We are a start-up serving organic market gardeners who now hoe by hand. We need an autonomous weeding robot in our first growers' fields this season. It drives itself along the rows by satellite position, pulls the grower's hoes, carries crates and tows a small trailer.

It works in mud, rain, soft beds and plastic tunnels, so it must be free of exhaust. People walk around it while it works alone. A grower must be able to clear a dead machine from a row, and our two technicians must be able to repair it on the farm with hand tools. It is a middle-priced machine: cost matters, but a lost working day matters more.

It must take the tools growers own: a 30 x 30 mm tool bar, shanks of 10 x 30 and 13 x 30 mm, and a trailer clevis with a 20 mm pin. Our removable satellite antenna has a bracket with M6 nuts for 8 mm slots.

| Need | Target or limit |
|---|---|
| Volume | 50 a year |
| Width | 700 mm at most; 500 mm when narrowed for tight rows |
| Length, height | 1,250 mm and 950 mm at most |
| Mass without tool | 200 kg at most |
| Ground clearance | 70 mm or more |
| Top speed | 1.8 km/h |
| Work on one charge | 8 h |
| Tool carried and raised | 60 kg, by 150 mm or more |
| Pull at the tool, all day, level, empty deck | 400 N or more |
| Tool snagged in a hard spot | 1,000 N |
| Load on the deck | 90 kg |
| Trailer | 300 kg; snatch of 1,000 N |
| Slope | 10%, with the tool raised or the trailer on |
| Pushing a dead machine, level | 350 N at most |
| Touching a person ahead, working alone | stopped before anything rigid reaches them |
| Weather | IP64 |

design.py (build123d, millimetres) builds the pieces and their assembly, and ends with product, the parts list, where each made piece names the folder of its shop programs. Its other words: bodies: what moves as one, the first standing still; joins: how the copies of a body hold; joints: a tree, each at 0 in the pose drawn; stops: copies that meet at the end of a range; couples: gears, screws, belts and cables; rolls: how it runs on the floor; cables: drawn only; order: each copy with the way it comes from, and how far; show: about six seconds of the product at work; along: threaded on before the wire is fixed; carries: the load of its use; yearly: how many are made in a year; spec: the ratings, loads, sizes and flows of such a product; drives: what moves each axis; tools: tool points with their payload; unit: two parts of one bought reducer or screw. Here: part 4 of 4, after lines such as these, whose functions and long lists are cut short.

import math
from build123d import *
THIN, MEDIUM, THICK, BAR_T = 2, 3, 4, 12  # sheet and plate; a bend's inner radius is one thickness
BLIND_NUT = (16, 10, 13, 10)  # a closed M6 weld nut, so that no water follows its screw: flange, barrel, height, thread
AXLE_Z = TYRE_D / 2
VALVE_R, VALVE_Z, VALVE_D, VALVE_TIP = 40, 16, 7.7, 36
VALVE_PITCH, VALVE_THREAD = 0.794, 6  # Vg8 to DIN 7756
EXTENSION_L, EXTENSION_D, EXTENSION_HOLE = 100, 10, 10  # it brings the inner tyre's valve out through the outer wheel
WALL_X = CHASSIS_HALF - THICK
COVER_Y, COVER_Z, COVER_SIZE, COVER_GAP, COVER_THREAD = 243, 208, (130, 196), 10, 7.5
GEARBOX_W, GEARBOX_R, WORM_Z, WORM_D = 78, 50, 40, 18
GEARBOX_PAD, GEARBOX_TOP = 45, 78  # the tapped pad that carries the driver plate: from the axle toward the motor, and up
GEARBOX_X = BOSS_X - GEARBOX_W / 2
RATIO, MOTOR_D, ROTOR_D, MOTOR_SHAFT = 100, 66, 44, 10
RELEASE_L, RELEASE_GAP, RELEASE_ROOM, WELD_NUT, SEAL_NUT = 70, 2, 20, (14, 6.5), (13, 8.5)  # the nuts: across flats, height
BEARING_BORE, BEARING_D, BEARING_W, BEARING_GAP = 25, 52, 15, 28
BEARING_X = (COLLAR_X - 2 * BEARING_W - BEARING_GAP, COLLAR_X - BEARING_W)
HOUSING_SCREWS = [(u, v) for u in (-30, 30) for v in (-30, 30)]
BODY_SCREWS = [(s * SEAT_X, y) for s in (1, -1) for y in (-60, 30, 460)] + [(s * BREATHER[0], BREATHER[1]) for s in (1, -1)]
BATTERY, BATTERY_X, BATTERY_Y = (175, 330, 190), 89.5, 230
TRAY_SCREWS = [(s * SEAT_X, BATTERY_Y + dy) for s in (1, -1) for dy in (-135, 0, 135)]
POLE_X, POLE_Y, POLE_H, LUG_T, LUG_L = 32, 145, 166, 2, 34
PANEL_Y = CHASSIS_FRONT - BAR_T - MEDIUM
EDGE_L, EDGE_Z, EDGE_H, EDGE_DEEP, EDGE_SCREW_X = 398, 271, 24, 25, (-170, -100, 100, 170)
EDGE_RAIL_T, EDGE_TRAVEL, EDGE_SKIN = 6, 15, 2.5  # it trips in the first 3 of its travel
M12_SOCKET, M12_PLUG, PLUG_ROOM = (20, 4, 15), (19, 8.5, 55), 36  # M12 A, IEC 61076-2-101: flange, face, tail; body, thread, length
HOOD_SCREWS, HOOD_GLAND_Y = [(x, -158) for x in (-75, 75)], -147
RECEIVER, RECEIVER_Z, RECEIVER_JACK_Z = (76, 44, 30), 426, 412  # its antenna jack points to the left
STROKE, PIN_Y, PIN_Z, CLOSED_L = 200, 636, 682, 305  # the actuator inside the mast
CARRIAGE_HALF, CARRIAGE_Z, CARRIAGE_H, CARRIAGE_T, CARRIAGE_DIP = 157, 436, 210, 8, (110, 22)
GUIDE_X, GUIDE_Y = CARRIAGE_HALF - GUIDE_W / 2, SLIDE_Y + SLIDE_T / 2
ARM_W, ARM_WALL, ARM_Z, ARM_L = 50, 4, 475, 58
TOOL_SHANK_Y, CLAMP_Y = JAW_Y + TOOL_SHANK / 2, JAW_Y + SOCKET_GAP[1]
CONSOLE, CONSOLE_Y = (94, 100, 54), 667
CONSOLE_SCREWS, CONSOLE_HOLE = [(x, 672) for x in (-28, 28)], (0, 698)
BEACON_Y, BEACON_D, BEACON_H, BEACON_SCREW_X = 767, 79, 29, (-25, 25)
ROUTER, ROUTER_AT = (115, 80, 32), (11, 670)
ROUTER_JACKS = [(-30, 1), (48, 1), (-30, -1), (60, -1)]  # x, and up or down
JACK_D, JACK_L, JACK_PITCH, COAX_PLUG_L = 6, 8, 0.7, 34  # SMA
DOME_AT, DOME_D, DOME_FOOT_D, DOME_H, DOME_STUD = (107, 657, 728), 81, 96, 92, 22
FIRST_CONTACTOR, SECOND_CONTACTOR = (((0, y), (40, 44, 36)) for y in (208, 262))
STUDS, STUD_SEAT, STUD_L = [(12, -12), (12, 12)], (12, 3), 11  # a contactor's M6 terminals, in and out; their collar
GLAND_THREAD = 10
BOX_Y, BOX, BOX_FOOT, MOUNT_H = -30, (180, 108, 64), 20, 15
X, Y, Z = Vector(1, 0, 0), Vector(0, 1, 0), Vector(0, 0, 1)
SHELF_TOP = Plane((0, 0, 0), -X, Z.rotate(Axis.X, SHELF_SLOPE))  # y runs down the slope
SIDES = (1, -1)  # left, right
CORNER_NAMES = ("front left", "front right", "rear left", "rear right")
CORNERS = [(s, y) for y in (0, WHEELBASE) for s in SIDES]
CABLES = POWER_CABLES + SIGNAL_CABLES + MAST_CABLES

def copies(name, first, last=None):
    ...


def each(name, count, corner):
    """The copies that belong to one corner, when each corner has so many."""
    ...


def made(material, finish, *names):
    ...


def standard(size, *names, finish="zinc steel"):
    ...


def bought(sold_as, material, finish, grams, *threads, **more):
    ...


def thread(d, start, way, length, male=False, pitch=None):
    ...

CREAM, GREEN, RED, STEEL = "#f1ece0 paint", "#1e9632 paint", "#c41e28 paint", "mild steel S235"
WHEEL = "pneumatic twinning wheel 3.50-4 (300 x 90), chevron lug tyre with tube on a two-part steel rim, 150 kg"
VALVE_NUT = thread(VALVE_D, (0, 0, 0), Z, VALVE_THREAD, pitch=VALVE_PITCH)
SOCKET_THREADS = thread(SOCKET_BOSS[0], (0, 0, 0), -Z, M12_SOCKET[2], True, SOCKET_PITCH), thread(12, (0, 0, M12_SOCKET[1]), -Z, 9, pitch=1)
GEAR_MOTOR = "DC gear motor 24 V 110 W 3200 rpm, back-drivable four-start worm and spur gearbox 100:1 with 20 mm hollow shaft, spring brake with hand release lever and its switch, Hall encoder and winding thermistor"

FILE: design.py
ACTUATOR = "electric linear actuator 24 V 4 A, 1500 N, 15 mm/s, stroke 200, self-locking, with end switches and Hall counter, IP66"
STOP = "emergency stop button 22 mm, 60 mm head, twist release, 2 NC, IP65"
EDGE = "pressure-sensitive safety edge 25 mm, 15 mm travel, with 8k2 end resistor, on its aluminium rail"
DOME = "LTE and WLAN dome antenna, five leads, IP67"

PIECES = {
    **made(STEEL, CREAM, "Belly", "Chassis side left", "Chassis side right", "Bulkhead", "Axle boss", "Nose bar", "Rear pad", "Socket boss"),
    **made(STEEL, CREAM, "Body floor", "Body side", "Body front", "Body rear", "Body rim", "Lid", "Deck rail", "Post foot", "Foot gusset"),
    **made(STEEL, CREAM, "Front panel", "Weight carrier", "Front weight", "Shelf bracket", "Bumper shelf", "Hood bracket", "Hood pad", "Hood"),
    **made(STEEL, GREEN, "Side cover left", "Side cover right", "Lift frame", "Slide rail", "Mast rib", "Mast", "Mast head", "Router bracket", "Tow eye"),
    **made(STEEL, GREEN, "Carriage plate", "Fork lug", "Carriage rib", "Lower rib", "Arm gusset", "Shank jaw", "Socket cheek", "Clamp boss", "Keeper"),
    **made("structural steel S355", GREEN, "Tool arm"),
    **made(STEEL, "zinc steel", "Battery tray", "Battery strap", "End plate"),
    **made("steel C45", "zinc steel", "Axle", "Hub"),
    **made("stainless steel 304", "stainless steel", "Outer spacer", "Inner spacer", "Pin sleeve", "Dirt shield"),
    **made("aluminium 6061-T6", "aluminium", "Bearing housing", "Twin spacer", "Driver plate"),
    **made("aluminium 6063-T6", "aluminium", "Antenna post"),
    **made("aluminium 5052-H32", "aluminium", "Box base", "Box cover"),
    **made("aluminium 5052-H32", "black paint", "Rating plate"),
    **made("copper", "tin", "Link bar"),
    **made("acetal (POM)", "#3fa650 plastic", "Guide"),
    **made("foam", "black foam", "Chassis gasket", "Lid seal", "Battery mat"),
    **made("FR4", "green", "Controller board"),
    "Tyre": bought(WHEEL, "rubber", "#2a2a2c rubber", 1900),
    "Inner tube": bought(WHEEL, "butyl rubber", "black rubber", 210),
    "Tyre valve": bought(WHEEL, "brass", "brass", 9, thread(VALVE_D, (VALVE_R, 0, VALVE_TIP), -Z, VALVE_THREAD + 2, True, VALVE_PITCH)),
    "Valve extension": bought("rigid tyre valve extension Vg8, 100 mm, for twin wheels", "pa6", "black plastic", 6, VALVE_NUT, thread(VALVE_D, (0, 0, EXTENSION_L), -Z, VALVE_THREAD + 2, True, VALVE_PITCH)),
    "Valve cap": bought("tyre valve dust cap Vg8", "pa6", "black plastic", 0.4, VALVE_NUT),
    "Valve rim": bought(WHEEL, "steel", RED, 300),
    "Plain rim": bought(WHEEL, "steel", RED, 300),
    "Rim bolt": bought(WHEEL, "steel", "zinc steel", 7),
    "Gearbox": bought(GEAR_MOTOR, "aluminium", "#8f979c paint", 1500, thread(6, (0, GEARBOX_PAD, GEARBOX_TOP), -Z, 14), *[thread(8, (s * GEARBOX_W / 2, u, v), -s * X, 18) for s in SIDES for u, v in HOUSING_SCREWS]),
    "Worm wheel": bought(GEAR_MOTOR, "bronze", "bronze", 650),
    "Motor rotor": bought(GEAR_MOTOR, "steel", "copper", 850),
    "Motor stator": bought(GEAR_MOTOR, "steel", "black paint", 1100),
    "Motor brake": bought(GEAR_MOTOR, "steel", "zinc steel", 420),
    "Motor encoder": bought(GEAR_MOTOR, "pa6", "black plastic", 40),
    **standard("BEARING 6205", "Bearing inner ring", "Bearing outer ring", finish="bright steel"),
    "Shaft seal": bought("rotary shaft seal 30 x 47 x 7, type AS, nbr", "rubber", "black rubber", 16),
    **standard("ORING 98x2", "Housing O-ring", finish="black rubber"),
    "Shaft circlip": bought("shaft circlip DIN 471 25 x 1.2, groove 23.9 x 1.3", "spring steel", "blackened spring steel", 2, flexible=True),
    "Bore circlip": bought("bore circlip DIN 472 52 x 2, groove 55 x 2.15", "spring steel", "blackened spring steel", 9, flexible=True),
    "Drive key": bought("parallel key DIN6885 A 6 x 6 x 32, steel C45", "steel C45", "bright steel", 8.68),
    "Hub key": bought("parallel key DIN6885 A 8 x 7 x 25, steel C45", "steel C45", "bright steel", 10),
    "Actuator housing": bought(ACTUATOR, "aluminium", "aluminium", 700),
    "Actuator motor": bought(ACTUATOR, "steel", "#d8d8d4 paint", 330),
    "Actuator rod": bought(ACTUATOR, "stainless steel", "chrome", 400),
    "Battery": bought("lithium iron phosphate battery 12.8 V 100 Ah with protection circuit and thermistor, M8 terminals", "abs", "#30343a plastic", 12000, *[thread(8, (POLE_X - BATTERY_X, s * POLE_Y, POLE_H), -Z, 14) for s in SIDES]),
    "Battery terminal lug": bought("crimp ring terminal 10 mm2, M8", "copper", "tin", 9),
    "Contactor terminal lug": bought("crimp ring terminal 10 mm2, M6", "copper", "tin", 8),
    "Terminal nut": bought("serrated flange nut M6, class 8, zinc plated, DIN 6923", "steel", "zinc steel", 3.8, thread(6, (0, 0, 0), Z, 6)),
    "Terminal washer": bought("spring lock washer M8, DIN 127 B, 8.1 x 14.8 x 2", "steel", "zinc steel", 1.6),
    "Terminal cover": bought("push-on insulating cover for an M8 battery terminal", "rubber", "black rubber", 5),
    "Wheel driver": bought("two-channel DC motor driver 24 V, 2 x 20 A, with encoder and thermistor inputs, safe stop input and CAN", "aluminium", "#2b4f8f paint", 260),
    "Lift driver": bought("DC motor driver 24 V 10 A with Hall counter input, safe stop input and CAN", "aluminium", "#2b4f8f paint", 140),
    "Converter": bought("DC converter 24 V to 12 V, 5 A", "aluminium", "aluminium", 160),
    "Brake driver": bought("four-channel brake coil economiser 18 to 32 V, 4 x 1 A, holding at half voltage, with enable input and fast release", "aluminium", "#2b4f8f paint", 50),
    "Precharge resistor": bought("aluminium-housed resistor 15 ohm 50 W", "aluminium", "#c9a23a paint", 35),
    "Contactor": bought("DC contactor 80 A with M6 studs, a 15 A tap of each pole and mirror contact, 18 to 32 V coil with fast suppressor", "pa6", "black plastic", 190, *[thread(6, (u, v, FIRST_CONTACTOR[1][2] + STUD_SEAT[1]), Z, STUD_L, True) for u, v in STUDS]),
    "Safety relay": bought("two-channel safety relay 18 to 32 V for stop button and safety edge, with monitored manual reset, feedback loop, a 10 ms stop output and delayed outputs", "pa6", "#e8c21a plastic", 220),
    "Fuse block": bought("split-bus blade fuse block 32 V 100 A with minus bar, fuses 30 A, 30 A and 10 A; 7.5 A and 5 A", "pa6", "black plastic", 170),
    "Main fuse": bought("two-way MIDI fuse holder 58 V with fuses 60 A and 30 A", "pa6", "#b02020 plastic", 100),
    "Isolator": bought("battery isolator switch 100 A with screw terminals to 16 mm2, IP65", "pa6", "black plastic", 110),
    "Charge socket": bought("two-pole charging socket 30 A with pilot switch and cap, IP67", "pa6", "black plastic", 70),
    "Computer": bought("single-board Linux computer 12 V 8 W with inertial unit and heat sink", "FR4", "#1f6b3a plastic", 110),
    "RTK receiver": bought("RTK satellite receiver 5 V 1 W with a short USB lead, IP67", "aluminium", "#d8d8d4 paint", 160, thread(JACK_D, (RECEIVER[0] / 2, RECEIVER_JACK_Z - RECEIVER_Z, PANEL_Y - THICK - HOOD_GLAND_Y), X, JACK_L, True, JACK_PITCH)),
    "Antenna plug": bought("SMA cable plug with black sleeve", "brass", "black plastic", 6, thread(JACK_D, (0, 0, 2), Z, JACK_L - 2, pitch=JACK_PITCH)),
    "Remote receiver": bought("radio remote receiver 12 V 2 W with a safe stop contact, two push keys and junction terminals, IP65", "abs", "#e6e6e2 plastic", 330, *[thread(5, (x, y - CONSOLE_Y, 0), Z, 15) for x, y in CONSOLE_SCREWS]),
    "Beacon": bought("flat LED beacon 12 V 3 W, IP65", "pc", "#f2701a plastic", 110, *[thread(4, (x, 0, 0), Z, 11) for x in BEACON_SCREW_X]),
    "Router": bought("LTE router 12 V 5 W for the RTK corrections, IP65", "aluminium", "#3a3d45 paint", 330, *[thread(JACK_D, (x - ROUTER_AT[0], s * ROUTER[1] / 2, ROUTER[2] / 2), s * Y, JACK_L, True, JACK_PITCH) for x, s in ROUTER_JACKS]),
    "Upper coax plug": bought("SMA cable plug with yellow sleeve", "brass", "#e0c832 plastic", 6, thread(JACK_D, (0, 0, 2), Z, JACK_L - 2, pitch=JACK_PITCH)),
    "Lower coax plug": bought("reverse SMA cable plug with red sleeve", "brass", "#d8503c plastic", 6, thread(JACK_D, (0, 0, 2), Z, JACK_L - 2, pitch=JACK_PITCH)),
    "Dome antenna": bought(DOME, "asa", "black plastic", 380, thread(DOME_STUD, (0, 0, 0), -Z, 16, True, 1.5)),
    "Dome nut": bought("locknut M22 x 1.5", "pa6", "black plastic", 4, thread(DOME_STUD, (0, 0, 0), Z, 7, pitch=1.5)),
    "Cable clamp": bought("cable clamp block for 6 mm", "pa6", "black plastic", 8),
    "Stop button body": bought(STOP, "pa6", "#d81e1e plastic", 16, thread(22, (0, 0, -0.5), -Z, 12.5, True, 1.5)),
    "Stop button head": bought(STOP, "pa6", "#e82424 plastic", 26),
    "Stop button nut": bought(STOP, "pa6", "grey plastic", 4, thread(22, (0, 0, 0), Z, 6, pitch=1.5)),
    "Stop button contacts": bought(STOP, "pa6", "grey plastic", 28),
    "Edge rail": bought(EDGE, "aluminium", "aluminium", 140, *[thread(4, (x, 0, 0), Z, EDGE_RAIL_T) for x in EDGE_SCREW_X]),
    "Safety edge": bought(EDGE, "rubber", "#2c2d31 rubber", 150),
    "Edge socket": bought("panel socket M12 A, 4 pins, front mount, 250 V, 4 A, IP67, with a moulded lead", "brass", "nickel", 23, *SOCKET_THREADS),

    "Receiver socket": bought("panel feed-through M12 A, 5 pins, front mount, IP67, with a moulded USB lead whose type C plug (12 x 6.5) passes the M16 thread", "brass", "nickel", 23, *SOCKET_THREADS),
    "Edge plug": bought("circular cable plug M12 A, 4 pins, straight, 250 V, 4 A, IP67", "pa66", "black plastic", 23, thread(12, (0, 0, 0), Z, M12_PLUG[1], True, 1)),
    "Receiver plug": bought("circular cable plug M12 A, 5 pins, straight, 60 V, 4 A, IP67", "pa66", "black plastic", 23, thread(12, (0, 0, 0), Z, M12_PLUG[1], True, 1)),
    "Hood trim": bought("EPDM edge trim for 2 mm sheet", "rubber", "black rubber", 14, flexible=True),
    "Post cap": bought("end cap for 35 mm slot profile, with a barbed peg", "pa6", "black plastic", 5),
    "Hood gland": bought("cable gland M12 x 1.5, long thread, nylon, IP68", "pa6", "light grey plastic", 4, thread(12, (0, 0, 0), -Z, GLAND_THREAD, True, 1.5)),
    "Hood gland nut": bought("locknut M12 x 1.5", "pa6", "light grey plastic", 1, thread(12, (0, 0, 0), Z, 4, pitch=1.5)),
    **dict.fromkeys(("Rear gland seal", "Edge socket seal", "Receiver socket seal"), bought("flat sealing ring 16 x 20 x 1, EPDM", "rubber", "black rubber", 0.2)),
    "Stop button seal": bought("flat sealing ring 22 x 31 x 1, EPDM", "rubber", "black rubber", 0.3),
    "Switch seal": bought("EPDM flange seal for the isolator and the charging socket", "rubber", "black rubber", 1),
    "Port seal": bought("closed-cell EPDM foam ring 60 x 74 x 14", "foam", "black foam", 3),
    "Rear gland": bought("cable gland M16 x 1.5, long thread, nylon, IP68", "pa6", "black plastic", 6, thread(16, (0, 0, 0), -Z, GLAND_THREAD, True, 1.5)),
    "Rear gland nut": bought("locknut M16 x 1.5", "pa6", "black plastic", 2, thread(16, (0, 0, 0), Z, 5, pitch=1.5)),
    "Floor grommet": bought("rubber grommet for a 34 mm hole, 34 x 24, 4 mm panel", "rubber", "black rubber", 7, flexible=True),
    "Rib grommet": bought("rubber grommet for a 20 mm hole, 20 x 8, 3 mm panel", "rubber", "black rubber", 3, flexible=True),
    "Breather": bought("snap-in rubber breather grommet with a membrane, for a 14 mm hole, IP66", "rubber", "black rubber", 3, flexible=True),
    "Rubber mount": bought("rubber buffer mount 15 x 15 M4, stud and tapped hole", "steel and rubber", "black rubber", 8, thread(4, (0, 0, 0), -Z, 10, True), thread(4, (0, 0, MOUNT_H), -Z, 6)),
    "Cover stud": bought("internally threaded weld stud M5, 8 x 10, ISO 13918 IT, steel 4.8", "steel", CREAM, 3, thread(5, (0, 0, COVER_GAP), -Z, COVER_THREAD)),
    "Foot nut": bought("closed-end weld nut M6 with a ring projection, watertight", "steel", CREAM, 7.5, thread(6, (0, 0, 0), Z, BLIND_NUT[3])),
    "Release weld nut": bought("square weld nut DIN 928 M8", "steel", CREAM, 7, thread(8, (0, 0, 0), Z, WELD_NUT[1])),
    "Release nut": bought("sealing lock nut M8 with a nylon ring that seals thread and face", "steel", "zinc steel", 6, thread(8, (0, 0, 0), Z, SEAL_NUT[1])),
    "Housing washer": bought("bonded seal M8, 8.7 x 14 x 1, nitrile", "steel", "zinc steel", 0.55),
    "Lid washer": bought("bonded seal M6, 6.7 x 11 x 1, nitrile", "steel", "zinc steel", 0.35),
    "Hub lock washer": bought("wedge-locking washer pair DIN 25201 M10", "steel", "zinc steel", 2),
    "Panel washer": bought("large washer ISO7093 M8 x 24", "steel", "zinc steel", 6),
    # Screws without a lock nut, jam nut or lock washer go in with medium thread locker, which also seals their threads;
    # those of the lid and the battery straps, which are opened often, have a nylon patch instead.
    **standard("STANDOFF M6x8", "Seat standoff", "Rim standoff"),
    **standard("CLINCH M6", "Floor nut", "Shelf nut", "Hood nut"),
    **standard("RIVET 3x4", "Plate rivet", finish="aluminium"),
    **standard("CLINCH M4", "Switch nut", "Box nut", "Converter nut"),
    **standard("STANDOFF M3x10", "Board standoff"),
    **standard("ISO7089 M6", "Guide washer", "Foot washer", "Hood washer"),
    **standard("ISO7089 M10", "Frame washer", "Weight washer"),
    **standard("ISO4035 M10", "Jam nut"),
    **standard("ISO7040 M10", "Weight nut", "Mast nut", "Rod nut"),
    **standard("ISO7040 M6", "Guide nut"),
    **standard("ISO4762 M3x16", "Clamp screw"),
    **standard("ISO4762 M4x8", "Switchgear screw", "Box screw", "Edge screw", "Receiver screw"),
    **standard("ISO4762 M4x10", "Driver screw", "Switch screw", "Converter screw"),
    **standard("ISO4762 M4x12", "Beacon screw"),
    **standard("ISO4762 M4x30", "Router screw"),
    **standard("ISO4762 M5x16", "Remote screw"),
    **standard("ISO4762 M6x12", "Shelf screw"),
    **standard("ISO4762 M6x16", "Plate screw", "Strap screw"),
    **standard("ISO4762 M8x20", "Post screw", "Carrier screw"),
    **standard("ISO4762 M8x40", "Housing screw"),
    **standard("ISO4762 M10x240", "Weight bolt"),
    **standard("ISO7380 M3x6", "Board screw"),
    **standard("ISO7380 M4x6", "Mount screw", "Frame screw"),
    **standard("ISO7380 M5x8", "Cover screw"),
    **standard("ISO7380 M6x12", "Lid screw", "Body screw"),
    **standard("ISO7380 M6x16", "Tray screw", "Foot screw", "Hood screw"),
    **standard("ISO7380 M6x45", "Guide screw"),
    **standard("ISO7380 M8x20", "Panel screw"),
    **standard("ISO4017 M8x16", "Nose bolt", "Terminal bolt"),
    **standard("ISO4017 M8x70", "Release screw"),
    **standard("ISO4017 M8x110", "Wheel bolt"),
    **standard("ISO4017 M10x16", "Frame bolt"),
    **standard("ISO4017 M10x30", "Hub bolt", "Bar set bolt", "Shank set bolt"),
    **standard("ISO4017 M10x50", "Rod bolt"),
    **standard("ISO4017 M10x80", "Mast bolt"),
}


def wheel_unit(k):
    return [f"Tyre-{k + 1}", f"Inner tube-{k + 1}", f"Tyre valve-{k + 1}", f"Valve rim-{k + 1}", f"Plain rim-{k + 1}", *each("Rim bolt", 4, k)]


def wheel_body(k):
    single = ("Worm wheel", "Axle", "Drive key", "Hub key", "Shaft circlip", "Inner spacer", "Dirt shield", "Hub", "End plate", "Hub lock washer", "Hub bolt", "Twin spacer", "Valve extension")
    return [f"{name}-{k + 1}" for name in single] + each("Bearing inner ring", 2, k) + each("Valve cap", 2, k) + each("Wheel bolt", 4, k) + wheel_unit(2 * k) + wheel_unit(2 * k + 1)


CARRIAGE = [
    "Carriage plate-1", "Tool arm-1", "Carriage rib-1", "Lower rib-1", "Shank jaw-1", "Clamp boss-1", "Actuator rod-1", "Rod bolt-1", "Rod nut-1", "Bar set bolt-1", *copies("Jam nut", 1, 3),
    *[c for name in ("Fork lug", "Arm gusset", "Socket cheek", "Shank set bolt", "Guide", "Keeper") for c in copies(name, 1, 2)],
    *[c for name in ("Guide screw", "Guide washer", "Guide nut") for c in copies(name, 1, 6)],
]


def joined(how, base, *others):
    return [[other, base, how] for other in others]


def seat_of(point):
    return "Belly-1" if abs(point[0]) < WALL_X else "Chassis side left-1" if point[0] > 0 else "Chassis side right-1"


JOINS = [
    # MIG welds on 3 mm and over, TIG on the 2 mm panels; deck rails and hood pads are spot welded, the cover studs stud welded, the weld nuts projection welded.
    # Chassis and body are welded tight all round; where the belly's lips meet the flanges, the seam is filled and dressed flat for the gasket.
    *joined("weld", "Belly-1", "Chassis side left-1", "Chassis side right-1", "Bulkhead-1", *copies("Nose bar", 1, 2), *copies("Rear pad", 1, 2), "Socket boss-1"),
    *joined("weld", "Bulkhead-1", "Chassis side left-1", "Chassis side right-1"),
    *joined("weld", "Chassis side left-1", "Axle boss-1", "Axle boss-3", "Release weld nut-1", "Release weld nut-3", *each("Cover stud", 4, 0)),
    *joined("weld", "Chassis side right-1", "Axle boss-2", "Axle boss-4", "Release weld nut-2", "Release weld nut-4", *each("Cover stud", 4, 1)),
    *[j for plate in ("Body floor-1", "Body rim-1") for j in joined("weld", plate, *copies("Body side", 1, 2), "Body front-1", "Body rear-1")],
    *[j for wall in ("Body front-1", "Body rear-1") for j in joined("weld", wall, *copies("Body side", 1, 2))],
    *joined("weld", "Body front-1", "Socket boss-2"),
    *joined("weld", "Lid-1", *copies("Deck rail", 1, 2), *copies("Foot nut", 1, 2)),
    *joined("weld", "Post foot-1", "Foot gusset-1"),
    *joined("weld", "Bumper shelf-1", "Shelf bracket-1"),
    *joined("weld", "Hood bracket-1", *copies("Hood pad", 1, 2)),
    *joined("weld", "Lift frame-1", *copies("Slide rail", 1, 2), *copies("Mast rib", 1, 2), "Tow eye-1"),
    *joined("weld", "Mast-1", *copies("Mast rib", 1, 2), "Mast head-1", "Router bracket-1"),
    *joined("weld", "Carriage plate-1", *copies("Fork lug", 1, 2), "Tool arm-1", "Carriage rib-1", "Lower rib-1"),
    *[j for base in ("Carriage plate-1", "Tool arm-1", "Carriage rib-1", "Lower rib-1", "Shank jaw-1") for j in joined("weld", base, *copies("Arm gusset", 1, 2))],
    *joined("weld", "Shank jaw-1", "Tool arm-1", "Carriage rib-1"),
    *[j for base in ("Shank jaw-1", "Clamp boss-1") for j in joined("weld", base, *copies("Socket cheek", 1, 2))],  # outside only
    *[[f"Seat standoff-{k + 1}", seat_of(p), "press"] for k, p in enumerate(BODY_SCREWS + TRAY_SCREWS)],
    *joined("press", "Body rim-1", *copies("Rim standoff", 1, 4)),
    *joined("press", "Body floor-1", *copies("Floor nut", 1, 4)),
    *joined("press", "Shelf bracket-1", *copies("Shelf nut", 1, 2)),
    *joined("press", "Hood bracket-1", *copies("Hood nut", 1, 2)),
    *joined("press", "Side cover left-1", *copies("Switch nut", 1, 2)),
    *joined("press", "Side cover right-1", *copies("Switch nut", 3, 4)),
    *joined("press", "Box base-1", *copies("Box nut", 1, 4), *copies("Board standoff", 1, 8)),
    *joined("press", "Antenna post-1", "Post cap-1"),
    *joined("press", "Box cover-1", *copies("Converter nut", 1, 2)),
    *joined("clamp", "Hood-1", "Hood trim-1"),
    *joined("glue", "Battery tray-1", *copies("Battery mat", 1, 2)),  # by their adhesive backs
    *joined("glue", "Body rim-1", "Lid seal-1"),  # likewise
    *[[f"Terminal cover-{k}", f"Terminal bolt-{k}", "press"] for k in range(1, 5)],
    *[j for k in range(4) for j in joined("press", f"Bearing housing-{k + 1}", f"Shaft seal-{k + 1}", *each("Bearing outer ring", 2, k))],
    *[j for k in range(4) for j in joined("press", f"Axle-{k + 1}", *each("Bearing inner ring", 2, k))],
]


def put(names, way=Z, travel=40):
    return {"put": [names] if isinstance(names, str) else names, "from": list(way), "travel": travel}


def pair(name):
    return copies(name, 1, 2)


def four(name):
    return copies(name, 1, 4)


def group(name, first, *steps):
    return {"group": name, "steps": [{"put": [first]}, *steps]}


def drive_steps(k):
    out, n = X * CORNERS[k][0], k + 1
    inboard, outboard = ([f"Bearing inner ring-{2 * k + i}", f"Bearing outer ring-{2 * k + i}"] for i in (1, 2))
    return [
        put([f"{name}-{n}" for name in ("Gearbox", "Worm wheel", "Motor rotor", "Motor stator", "Motor brake", "Motor encoder")], Z, 260),
        group(
            f"{CORNER_NAMES[k]} cartridge", f"Bearing housing-{n}",
            put(f"Shaft seal-{n}", out, 20), put(outboard, -out, 70), put([f"Outer spacer-{n}", f"Inner spacer-{n}"], -out, 50), put(inboard, -out, 40),
            put(f"Bore circlip-{n}", -out, 20), put(f"Axle-{n}", out, 150), put(f"Shaft circlip-{n}", -out, 90),
            put(f"Drive key-{n}", Y, 20), put(f"Housing O-ring-{n}", -out, 100),
        ),
        put(f"@{CORNER_NAMES[k]} cartridge", out, 120),
        put(each("Housing washer", 4, k), out, 100), put(each("Housing screw", 4, k), out, 100),
        group(f"{CORNER_NAMES[k]} release", f"Release screw-{n}", put(f"Release nut-{n}", -out, 70)), put(f"@{CORNER_NAMES[k]} release", out, 80),
    ]


def wheel_steps(k):
    out, n = X * CORNERS[k][0], k + 1
    return [
        put(f"Dirt shield-{n}", out, 60), put(f"Hub key-{n}", Y, 20), put(f"Hub-{n}", out, 60), put(f"End plate-{n}", out), put(f"Hub lock washer-{n}", out), put(f"Hub bolt-{n}", out, 50),
        put(wheel_unit(2 * k), out, 120), put(f"Valve extension-{n}", out, 20), put(f"Twin spacer-{n}", out, 140), put(wheel_unit(2 * k + 1), out, 100),
        put(each("Wheel bolt", 4, k), out, 170), put(each("Valve cap", 2, k), out, 20),
    ]


def cover_steps(k, cover, switch):
    out = X * SIDES[k]
    return [
        put(f"Port seal-{k + 1}", out),
        group(cover, f"{cover}-1", put(each("Switch nut", 2, k), -out, 20), put(f"Switch seal-{k + 1}", out), put(f"{switch}-1", out, 60), put(each("Switch screw", 2, k), out)),
        put(f"@{cover}", out, 80), put(each("Cover screw", 4, k), out),
    ]


def seat_standoffs(piece):
    return [f"Seat standoff-{k + 1}" for k, p in enumerate(BODY_SCREWS + TRAY_SCREWS) if seat_of(p) == piece]


def side_group(k, side):
    out = X * SIDES[k]
    return group(side, f"{side}-1", put([f"{name}-{k + n}" for name in ("Axle boss", "Release weld nut") for n in (1, 3)], -out), put(each("Cover stud", 4, k), out), put(seat_standoffs(f"{side}-1"), -Z, 260))


def slid_in(names, shift):
    """Lowered through the opening, then pushed along under its rim."""
    return {"put": [names] if isinstance(names, str) else names, "path": [[0, -shift, 0], [0, 0, 230]]}


# Each weldment is coated, threads masked, before anything is screwed or pushed on; each cable is laid once both its ends are in.
ORDER = [
    {"put": ["Belly-1"]}, {"put": seat_standoffs("Belly-1"), "path": [[0, 0, -15], [0, -60, 0], [0, 0, 40]]},
    side_group(0, "Chassis side left"), side_group(1, "Chassis side right"),
    put("@Chassis side left", X), put("@Chassis side right", -X), put("Bulkhead-1", Z, 260), put(pair("Nose bar"), -Y), put(pair("Rear pad"), Y),
    put("Socket boss-1", -Y), put("Edge socket seal-1", -Y), put("Edge socket-1", -Y, 50),
    *[step for k in range(4) for step in drive_steps(k)],
    *cover_steps(0, "Side cover left", "Isolator"), *cover_steps(1, "Side cover right", "Charge socket"),
    put("Chassis gasket-1", Z, 90),
    group("rim", "Body rim-1", put(four("Rim standoff"), -Z, 15)),
    group(
        "body", "Body floor-1", put(pair("Body side")), put("Body front-1", -Y), put("Socket boss-2", -Y), put("Body rear-1", Y), put("@rim"),
        put(four("Floor nut"), -Z, 15), put(copies("Floor grommet", 1, 3), -Z, 15), put("Receiver socket seal-1", -Y), put("Receiver socket-1", -Y, 50),
        put(four("Rear gland seal"), Y), put(four("Rear gland"), Y), slid_in(four("Rear gland nut"), 75),
    ),
    put("@body", Z, 100), put(copies("Body screw", 1, 8), Z, 240), put(pair("Breather")),
    group(
        "drivers", "Driver plate-1", put([*pair("Wheel driver"), "Lift driver-1", "Brake driver-1", "Precharge resistor-1", *pair("Contactor")]), put(copies("Driver screw", 1, 14)),
        put("Link bar-1"),
    ),
    put("@drivers", Z, 320), put(four("Plate screw"), Z, 320), put(pair("Contactor terminal lug"), Z, 280), put(four("Terminal nut"), Z, 280),
    slid_in("Safety relay-1", 40), slid_in("Fuse block-1", 25), slid_in("Main fuse-1", 40), put(copies("Switchgear screw", 1, 6), Z, 230),
    put(four("Rubber mount"), Z, 230),
    group("box", "Box base-1", put(four("Box nut"), -Z, 15), put(copies("Board standoff", 1, 8), -Z, 15)),
    put("@box", Z, 220), put(four("Mount screw"), Z, 220), put(["Controller board-1", "Computer-1"], Z, 220), put(copies("Board screw", 1, 8), Z, 220),
    group("box cover", "Box cover-1", put(pair("Converter nut"), -Z, 15), put("Converter-1"), put(pair("Converter screw"))),
    put("@box cover", Z, 220), put(four("Box screw"), Z, 220),
    group(
        "carriage", "Carriage plate-1", put(pair("Fork lug"), -Y), put("Tool arm-1", Y), put("Arm gusset-1", X), put("Arm gusset-2", -X), put("Carriage rib-1"), put("Lower rib-1", -Z),
        put("Shank jaw-1", Y), put(pair("Socket cheek"), Y), put("Clamp boss-1", Y),
        put("Jam nut-1"), put(copies("Jam nut", 2, 3), Y), put("Bar set bolt-1"), put(pair("Shank set bolt"), Y),
        put(["Actuator housing-1", "Actuator motor-1", "Actuator rod-1"], -Y, 100), put("Rod bolt-1", X, 60), put("Rod nut-1", -X, 20),
    ),
    group(
        "lift", "Lift frame-1", put("Tow eye-1", -Z), put("Mast rib-1", Z, 100), put("Mast rib-2"), put("Mast-1", Z, 100), put(pair("Slide rail"), Y), put("Mast head-1"), put("Router bracket-1", -Y),
        put(four("Rib grommet"), Z, 15), put(pair("Frame screw"), -Y, 15), put("Remote receiver-1", Z, 70), put(pair("Remote screw"), -Z, 20), put("Beacon-1"), put(pair("Beacon screw"), -Z, 20),
        put("Dome antenna-1"), put("Dome nut-1", -Z, 20), put("Router-1", -Y), put(pair("Router screw"), -Y), put(pair("Upper coax plug"), Z, 15), put(pair("Lower coax plug"), -Z, 15),
        put("Cable clamp-1", -Y), put(four("Clamp screw"), -Y),
        put("@carriage", Y, 220), put(pair("Pin sleeve"), Y, 200), put("Mast bolt-1", X, 100), put("Mast nut-1", -X, 20),
        put("Guide-1", X), put("Guide-2", -X), put("Keeper-1", X), put("Keeper-2", -X), put(copies("Guide screw", 1, 6), -Y, 50), put(copies("Guide washer", 1, 6), Y, 20), put(copies("Guide nut", 1, 6), Y, 20),
    ),
    put("@lift", Y, 80), put(four("Frame washer"), Y, 110), put(four("Frame bolt"), Y, 110),
    group(
        "bumper", "Bumper shelf-1", put("Shelf bracket-1", -Z, 100), put(pair("Shelf nut"), -Y, 15),
        put("Rating plate-1", SHELF_TOP.z_dir), put(four("Plate rivet"), SHELF_TOP.z_dir),
        put(["Edge rail-1", "Safety edge-1"], -Y), put(four("Edge screw"), Y, 20),
    ),
    group("nose", "Front panel-1", put("@bumper", -Y, 120), put(pair("Shelf screw"), Y), put("Weight carrier-1", -Y, 160), put(pair("Carrier screw"), Y)),
    put("@nose", -Y, 60), put(pair("Nose bolt"), -Y, 30),
    {"put": ["Edge plug-1"], "path": [[0, -15, 0], [30, 0, 0], [0, 0, -200]]},
    *[put(f"Front weight-{k + 1}", X * SIDES[k % 2], 200) for k in range(10)],
    put("Weight washer-1", X), put("Weight washer-2", -X), put("Weight bolt-1", X, 260), put("Weight nut-1", -X, 30),
    group("hood bracket", "Hood bracket-1", put(pair("Hood nut"), -Z, 15), put(pair("Hood pad")), put("RTK receiver-1", -Y), put(pair("Receiver screw"), -Y)),
    put("@hood bracket", -Y, 160), put(pair("Panel washer"), -Y), put(pair("Panel screw"), -Y), put("Receiver plug-1", -Y, 20),
    group("hood", "Hood-1", put("Hood trim-1", Y), put("Hood gland-1"), put("Hood gland nut-1", -Z, 15)),
    put("@hood", -Y, 160), put(pair("Hood washer"), Z, 10), put(pair("Hood screw"), Z, 20), put("Antenna plug-1", X, 12),
    *[step for k in range(4) for step in wheel_steps(k)],
    put("Battery tray-1", Z, 230), put(copies("Tray screw", 1, 6), Z, 230), put(pair("Battery mat"), Z, 230), put(pair("Battery"), Z, 230),
    put(pair("Battery strap"), Z, 230), put(four("Strap screw"), Z, 230),
    *[put(four(name), Z, 60) for name in ("Battery terminal lug", "Terminal washer", "Terminal bolt", "Terminal cover")],
    put("Lid seal-1"),
    group("post", "Post foot-1", put("Foot gusset-1", -Z), put("Antenna post-1"), put("Post screw-1", -Z), put("Post cap-1")),
    group(
        "lid", "Lid-1", put("Deck rail-1", X), put("Deck rail-2", -X), put(pair("Foot nut"), -Z, 15), put("@post"), put(pair("Foot washer")), put(pair("Foot screw")),
        put("Stop button seal-1"), put(["Stop button body-1", "Stop button head-1"]), put("Stop button nut-1", -Z), put("Stop button contacts-1", -Z),
    ),
    put("@lid", Z, 52), put(four("Lid washer")), put(four("Lid screw")),
]

TOP_SPEED = 190  # degrees a second: 1.8 km/h
product = {
    "name": "Naio Oz 440 autonomous weeding robot",
    "yearly": 50,
    "pieces": PIECES,
    "bodies": {
        "frame": ["Belly-1"],
        **{f"{name} wheel": wheel_body(k) for k, name in enumerate(CORNER_NAMES)},
        **{f"{name} rotor": [f"Motor rotor-{k + 1}"] for k, name in enumerate(CORNER_NAMES)},
        "carriage": CARRIAGE,
    },
    "joins": JOINS,
    "joints": [
        *[{"name": f"{name} wheel", "type": "hinge", "on": "frame", "moves": f"{name} wheel", "at": [s * (BEARING_X[1] - BEARING_GAP / 2), y, AXLE_Z], "axis": [1, 0, 0]} for name, (s, y) in zip(CORNER_NAMES, CORNERS)],
        *[{"name": f"{name} rotor", "type": "hinge", "on": "frame", "moves": f"{name} rotor", "at": [s * GEARBOX_X, y, AXLE_Z + WORM_Z], "axis": [0, 1, 0]} for name, (s, y) in zip(CORNER_NAMES, CORNERS)],
        {"name": "lift", "type": "slide", "on": "frame", "moves": "carriage", "at": [0, GUIDE_Y, CARRIAGE_Z], "axis": [0, 0, 1], "range": [-STROKE, 0]},
    ],
    "stops": [{"joint": "lift", "at": end, "between": ["Actuator rod-1", "Actuator housing-1"]} for end in (-STROKE, 0)],
    "couples": [{"follows": f"{name} rotor", "drive": f"{name} wheel", "ratio": RATIO, "between": [f"Motor rotor-{k + 1}", f"Worm wheel-{k + 1}"], "unit": True} for k, name in enumerate(CORNER_NAMES)],
    "drives": [
        # unladen it turns on the spot; with 90 kg on the deck it turns in arcs of 2 m radius or more
        # 110 W at 3200 rpm is 0.33 N m; times 100 at 70% gives 23 N m, and the driver's 14 A limit 55
        *[{"joint": f"{name} wheel", "by": [f"Motor stator-{k + 1}", f"Motor rotor-{k + 1}"], "rated": 23, "peak": 55, "speed": TOP_SPEED, "brake": True} for k, name in enumerate(CORNER_NAMES)],
        # the lift's "brake" is its self-locking screw, and its end switches cut in just before the stops
        {"joint": "lift", "by": ["Actuator housing-1", "Actuator rod-1"], "rated": 1500, "peak": 1500, "speed": 15, "brake": True},
    ],
    # The nose stays down on 10% with 60 kg whose centre lies up to 109 behind the socket. Without a tool the front stays down to 37 degrees.
    # With the lift raised it reverses at 0.4 km/h: locked wheels then give 0.8 J of pitch, and it takes 1.9 to rear it on 10%.
    # 1000 N at the tow eye leave 560 N on the front axle up 10%, wherever the lift stands.
    "tools": [{"on": "Tool arm-1", "at": [0, TOOL_SHANK_Y, ARM_Z], "payload_kg": 60}],
    "rolls": {"along": [0, -1, 0], "wheels": [[f"{name} wheel", *each("Tyre", 2, k)] for k, name in enumerate(CORNER_NAMES)]},
    "carries": [{"on": ["Lid-1"], "newtons": 900}, {"on": ["Tool arm-1"], "newtons": 600}],
    # Rails
    #   25.6 V traction, 60 A: two batteries in series > main fuse > isolator > first contactor > link bar > second contactor > fuse block, in 10 mm2; minus goes straight to the fuse block's bar.
    #   25.6 V logic, 10 A: the first contactor's live tap > the fuse block's second bus, in 6 mm2; 7.5 A to the converter, 5 A to the safety relay, which feeds the contactors' coils and the brakes.
    #   29.2 V charge, 20 A: charge socket > the main holder's 30 A fuse > batteries, in 6 mm2, so it charges with the isolator off and the robot dead. No pole is tied to the chassis.
    #   12 V, 5 A: converter > computer and controller board; the board's mast lead feeds the remote receiver, and from its terminals router and beacon.
    #   5 V, 0.5 A: the board's regulator for its own logic; the computer's USB port for the RTK receiver.
    # Wheel motors, 4 x 6 A (14 A peak): each axle's two-channel driver, 2 x 2.5 mm2; each driver hangs on a 30 A fuse of the fuse block by 2 x 4 mm2.
    # Hall encoders, winding thermistors and brake lever switches: the same drivers' inputs, by each motor's grey 8-core lead; a driver derates its motor when that runs hot.
    # Brakes, 4 x 0.5 A to open and 13 W in all to hold: the brake driver, by a lead of their own. Its supply passes the safety relay's contacts, and the board enables it.
    # Lift motor, 4 A, with end switches and Hall counter: lift driver (10 A fuse, 2 x 1.5 mm2), 2 x 1 + 3 x 0.25 mm2, through its rear gland and up inside the mast.
    # Stop button and safety edge (by its M12 plug in the nose): the safety relay's two inputs. Within 12 ms either one has all drivers braking, by the relay's stop lead
    #   to the lift driver and a pair in the CAN lead from there. It cuts the brakes' supply too, and 0.2 s later opens both contactors, whatever the motors feed back.
    #   On firm ground the robot stands 13 mm after a touch at 1 km/h, which is its limit without a driver, so within the edge's 15 of travel.
    #   From top speed it takes 31, so it goes faster than 1 km/h only while a person holds the remote's key.
    # Enable loop of the relay: the board's watchdog contact, the remote's stop contact and the charge socket's pilot switch. The board reads the relay's state.
    # Reset key on the mast: the relay's reset input, by the keys' 6-core lead, in series with both contactors' mirror contacts, so a welded one bars the restart.
    #   The first contactor closes on the precharge resistor (1.7 A), which lies across the second one's taps, and the second bridges it after 0.5 s.
    # Release key on the mast: while it is held, it feeds and enables the brake driver past the relay, with the drives dead.
    # Without power, the four release screws between the tyres hold the brakes open, and about 280 N push the robot on the level; it won't drive until they are backed off.
    # CAN: board, with a TVS array at its plug > lift driver > rear driver > front driver. Computer: serial link to the board, USB through the M12 socket under the hood to the RTK receiver,
    #   and the blue Ethernet lead to the router. There is no fan.
    "cables": CABLES,
    "order": ORDER,
    "show": [
        {"move": {"roll": 300}, "seconds": 1},
        {"move": {"lift": -STROKE}, "seconds": 1.5},
        {"move": {"roll": 1300}, "seconds": 2, "steady": True},
        {"move": {"lift": 0}, "seconds": 1.5},
    ],
    "spec": {
        "size": [620, None, 830],
        "grams": 187000,
        "volts": 25.6, "watts": 330, "ip": 64, "run_hours": 8,
        "loads": [
            {"on": "Tow eye-1", "newtons": 1000, "way": [0, 1, 0]},  # a snatch; up 10% the 300 kg trailer hangs on the eye with 530 N
            {"on": "Tool arm-1", "newtons": 1000, "way": [0, 1, 0], "at": [0, TOOL_SHANK_Y, ARM_Z - 325]},  # a tine 50 deep in a hard spot; it puts 4.9 kN on the lower set bolt
        ],
    },
}
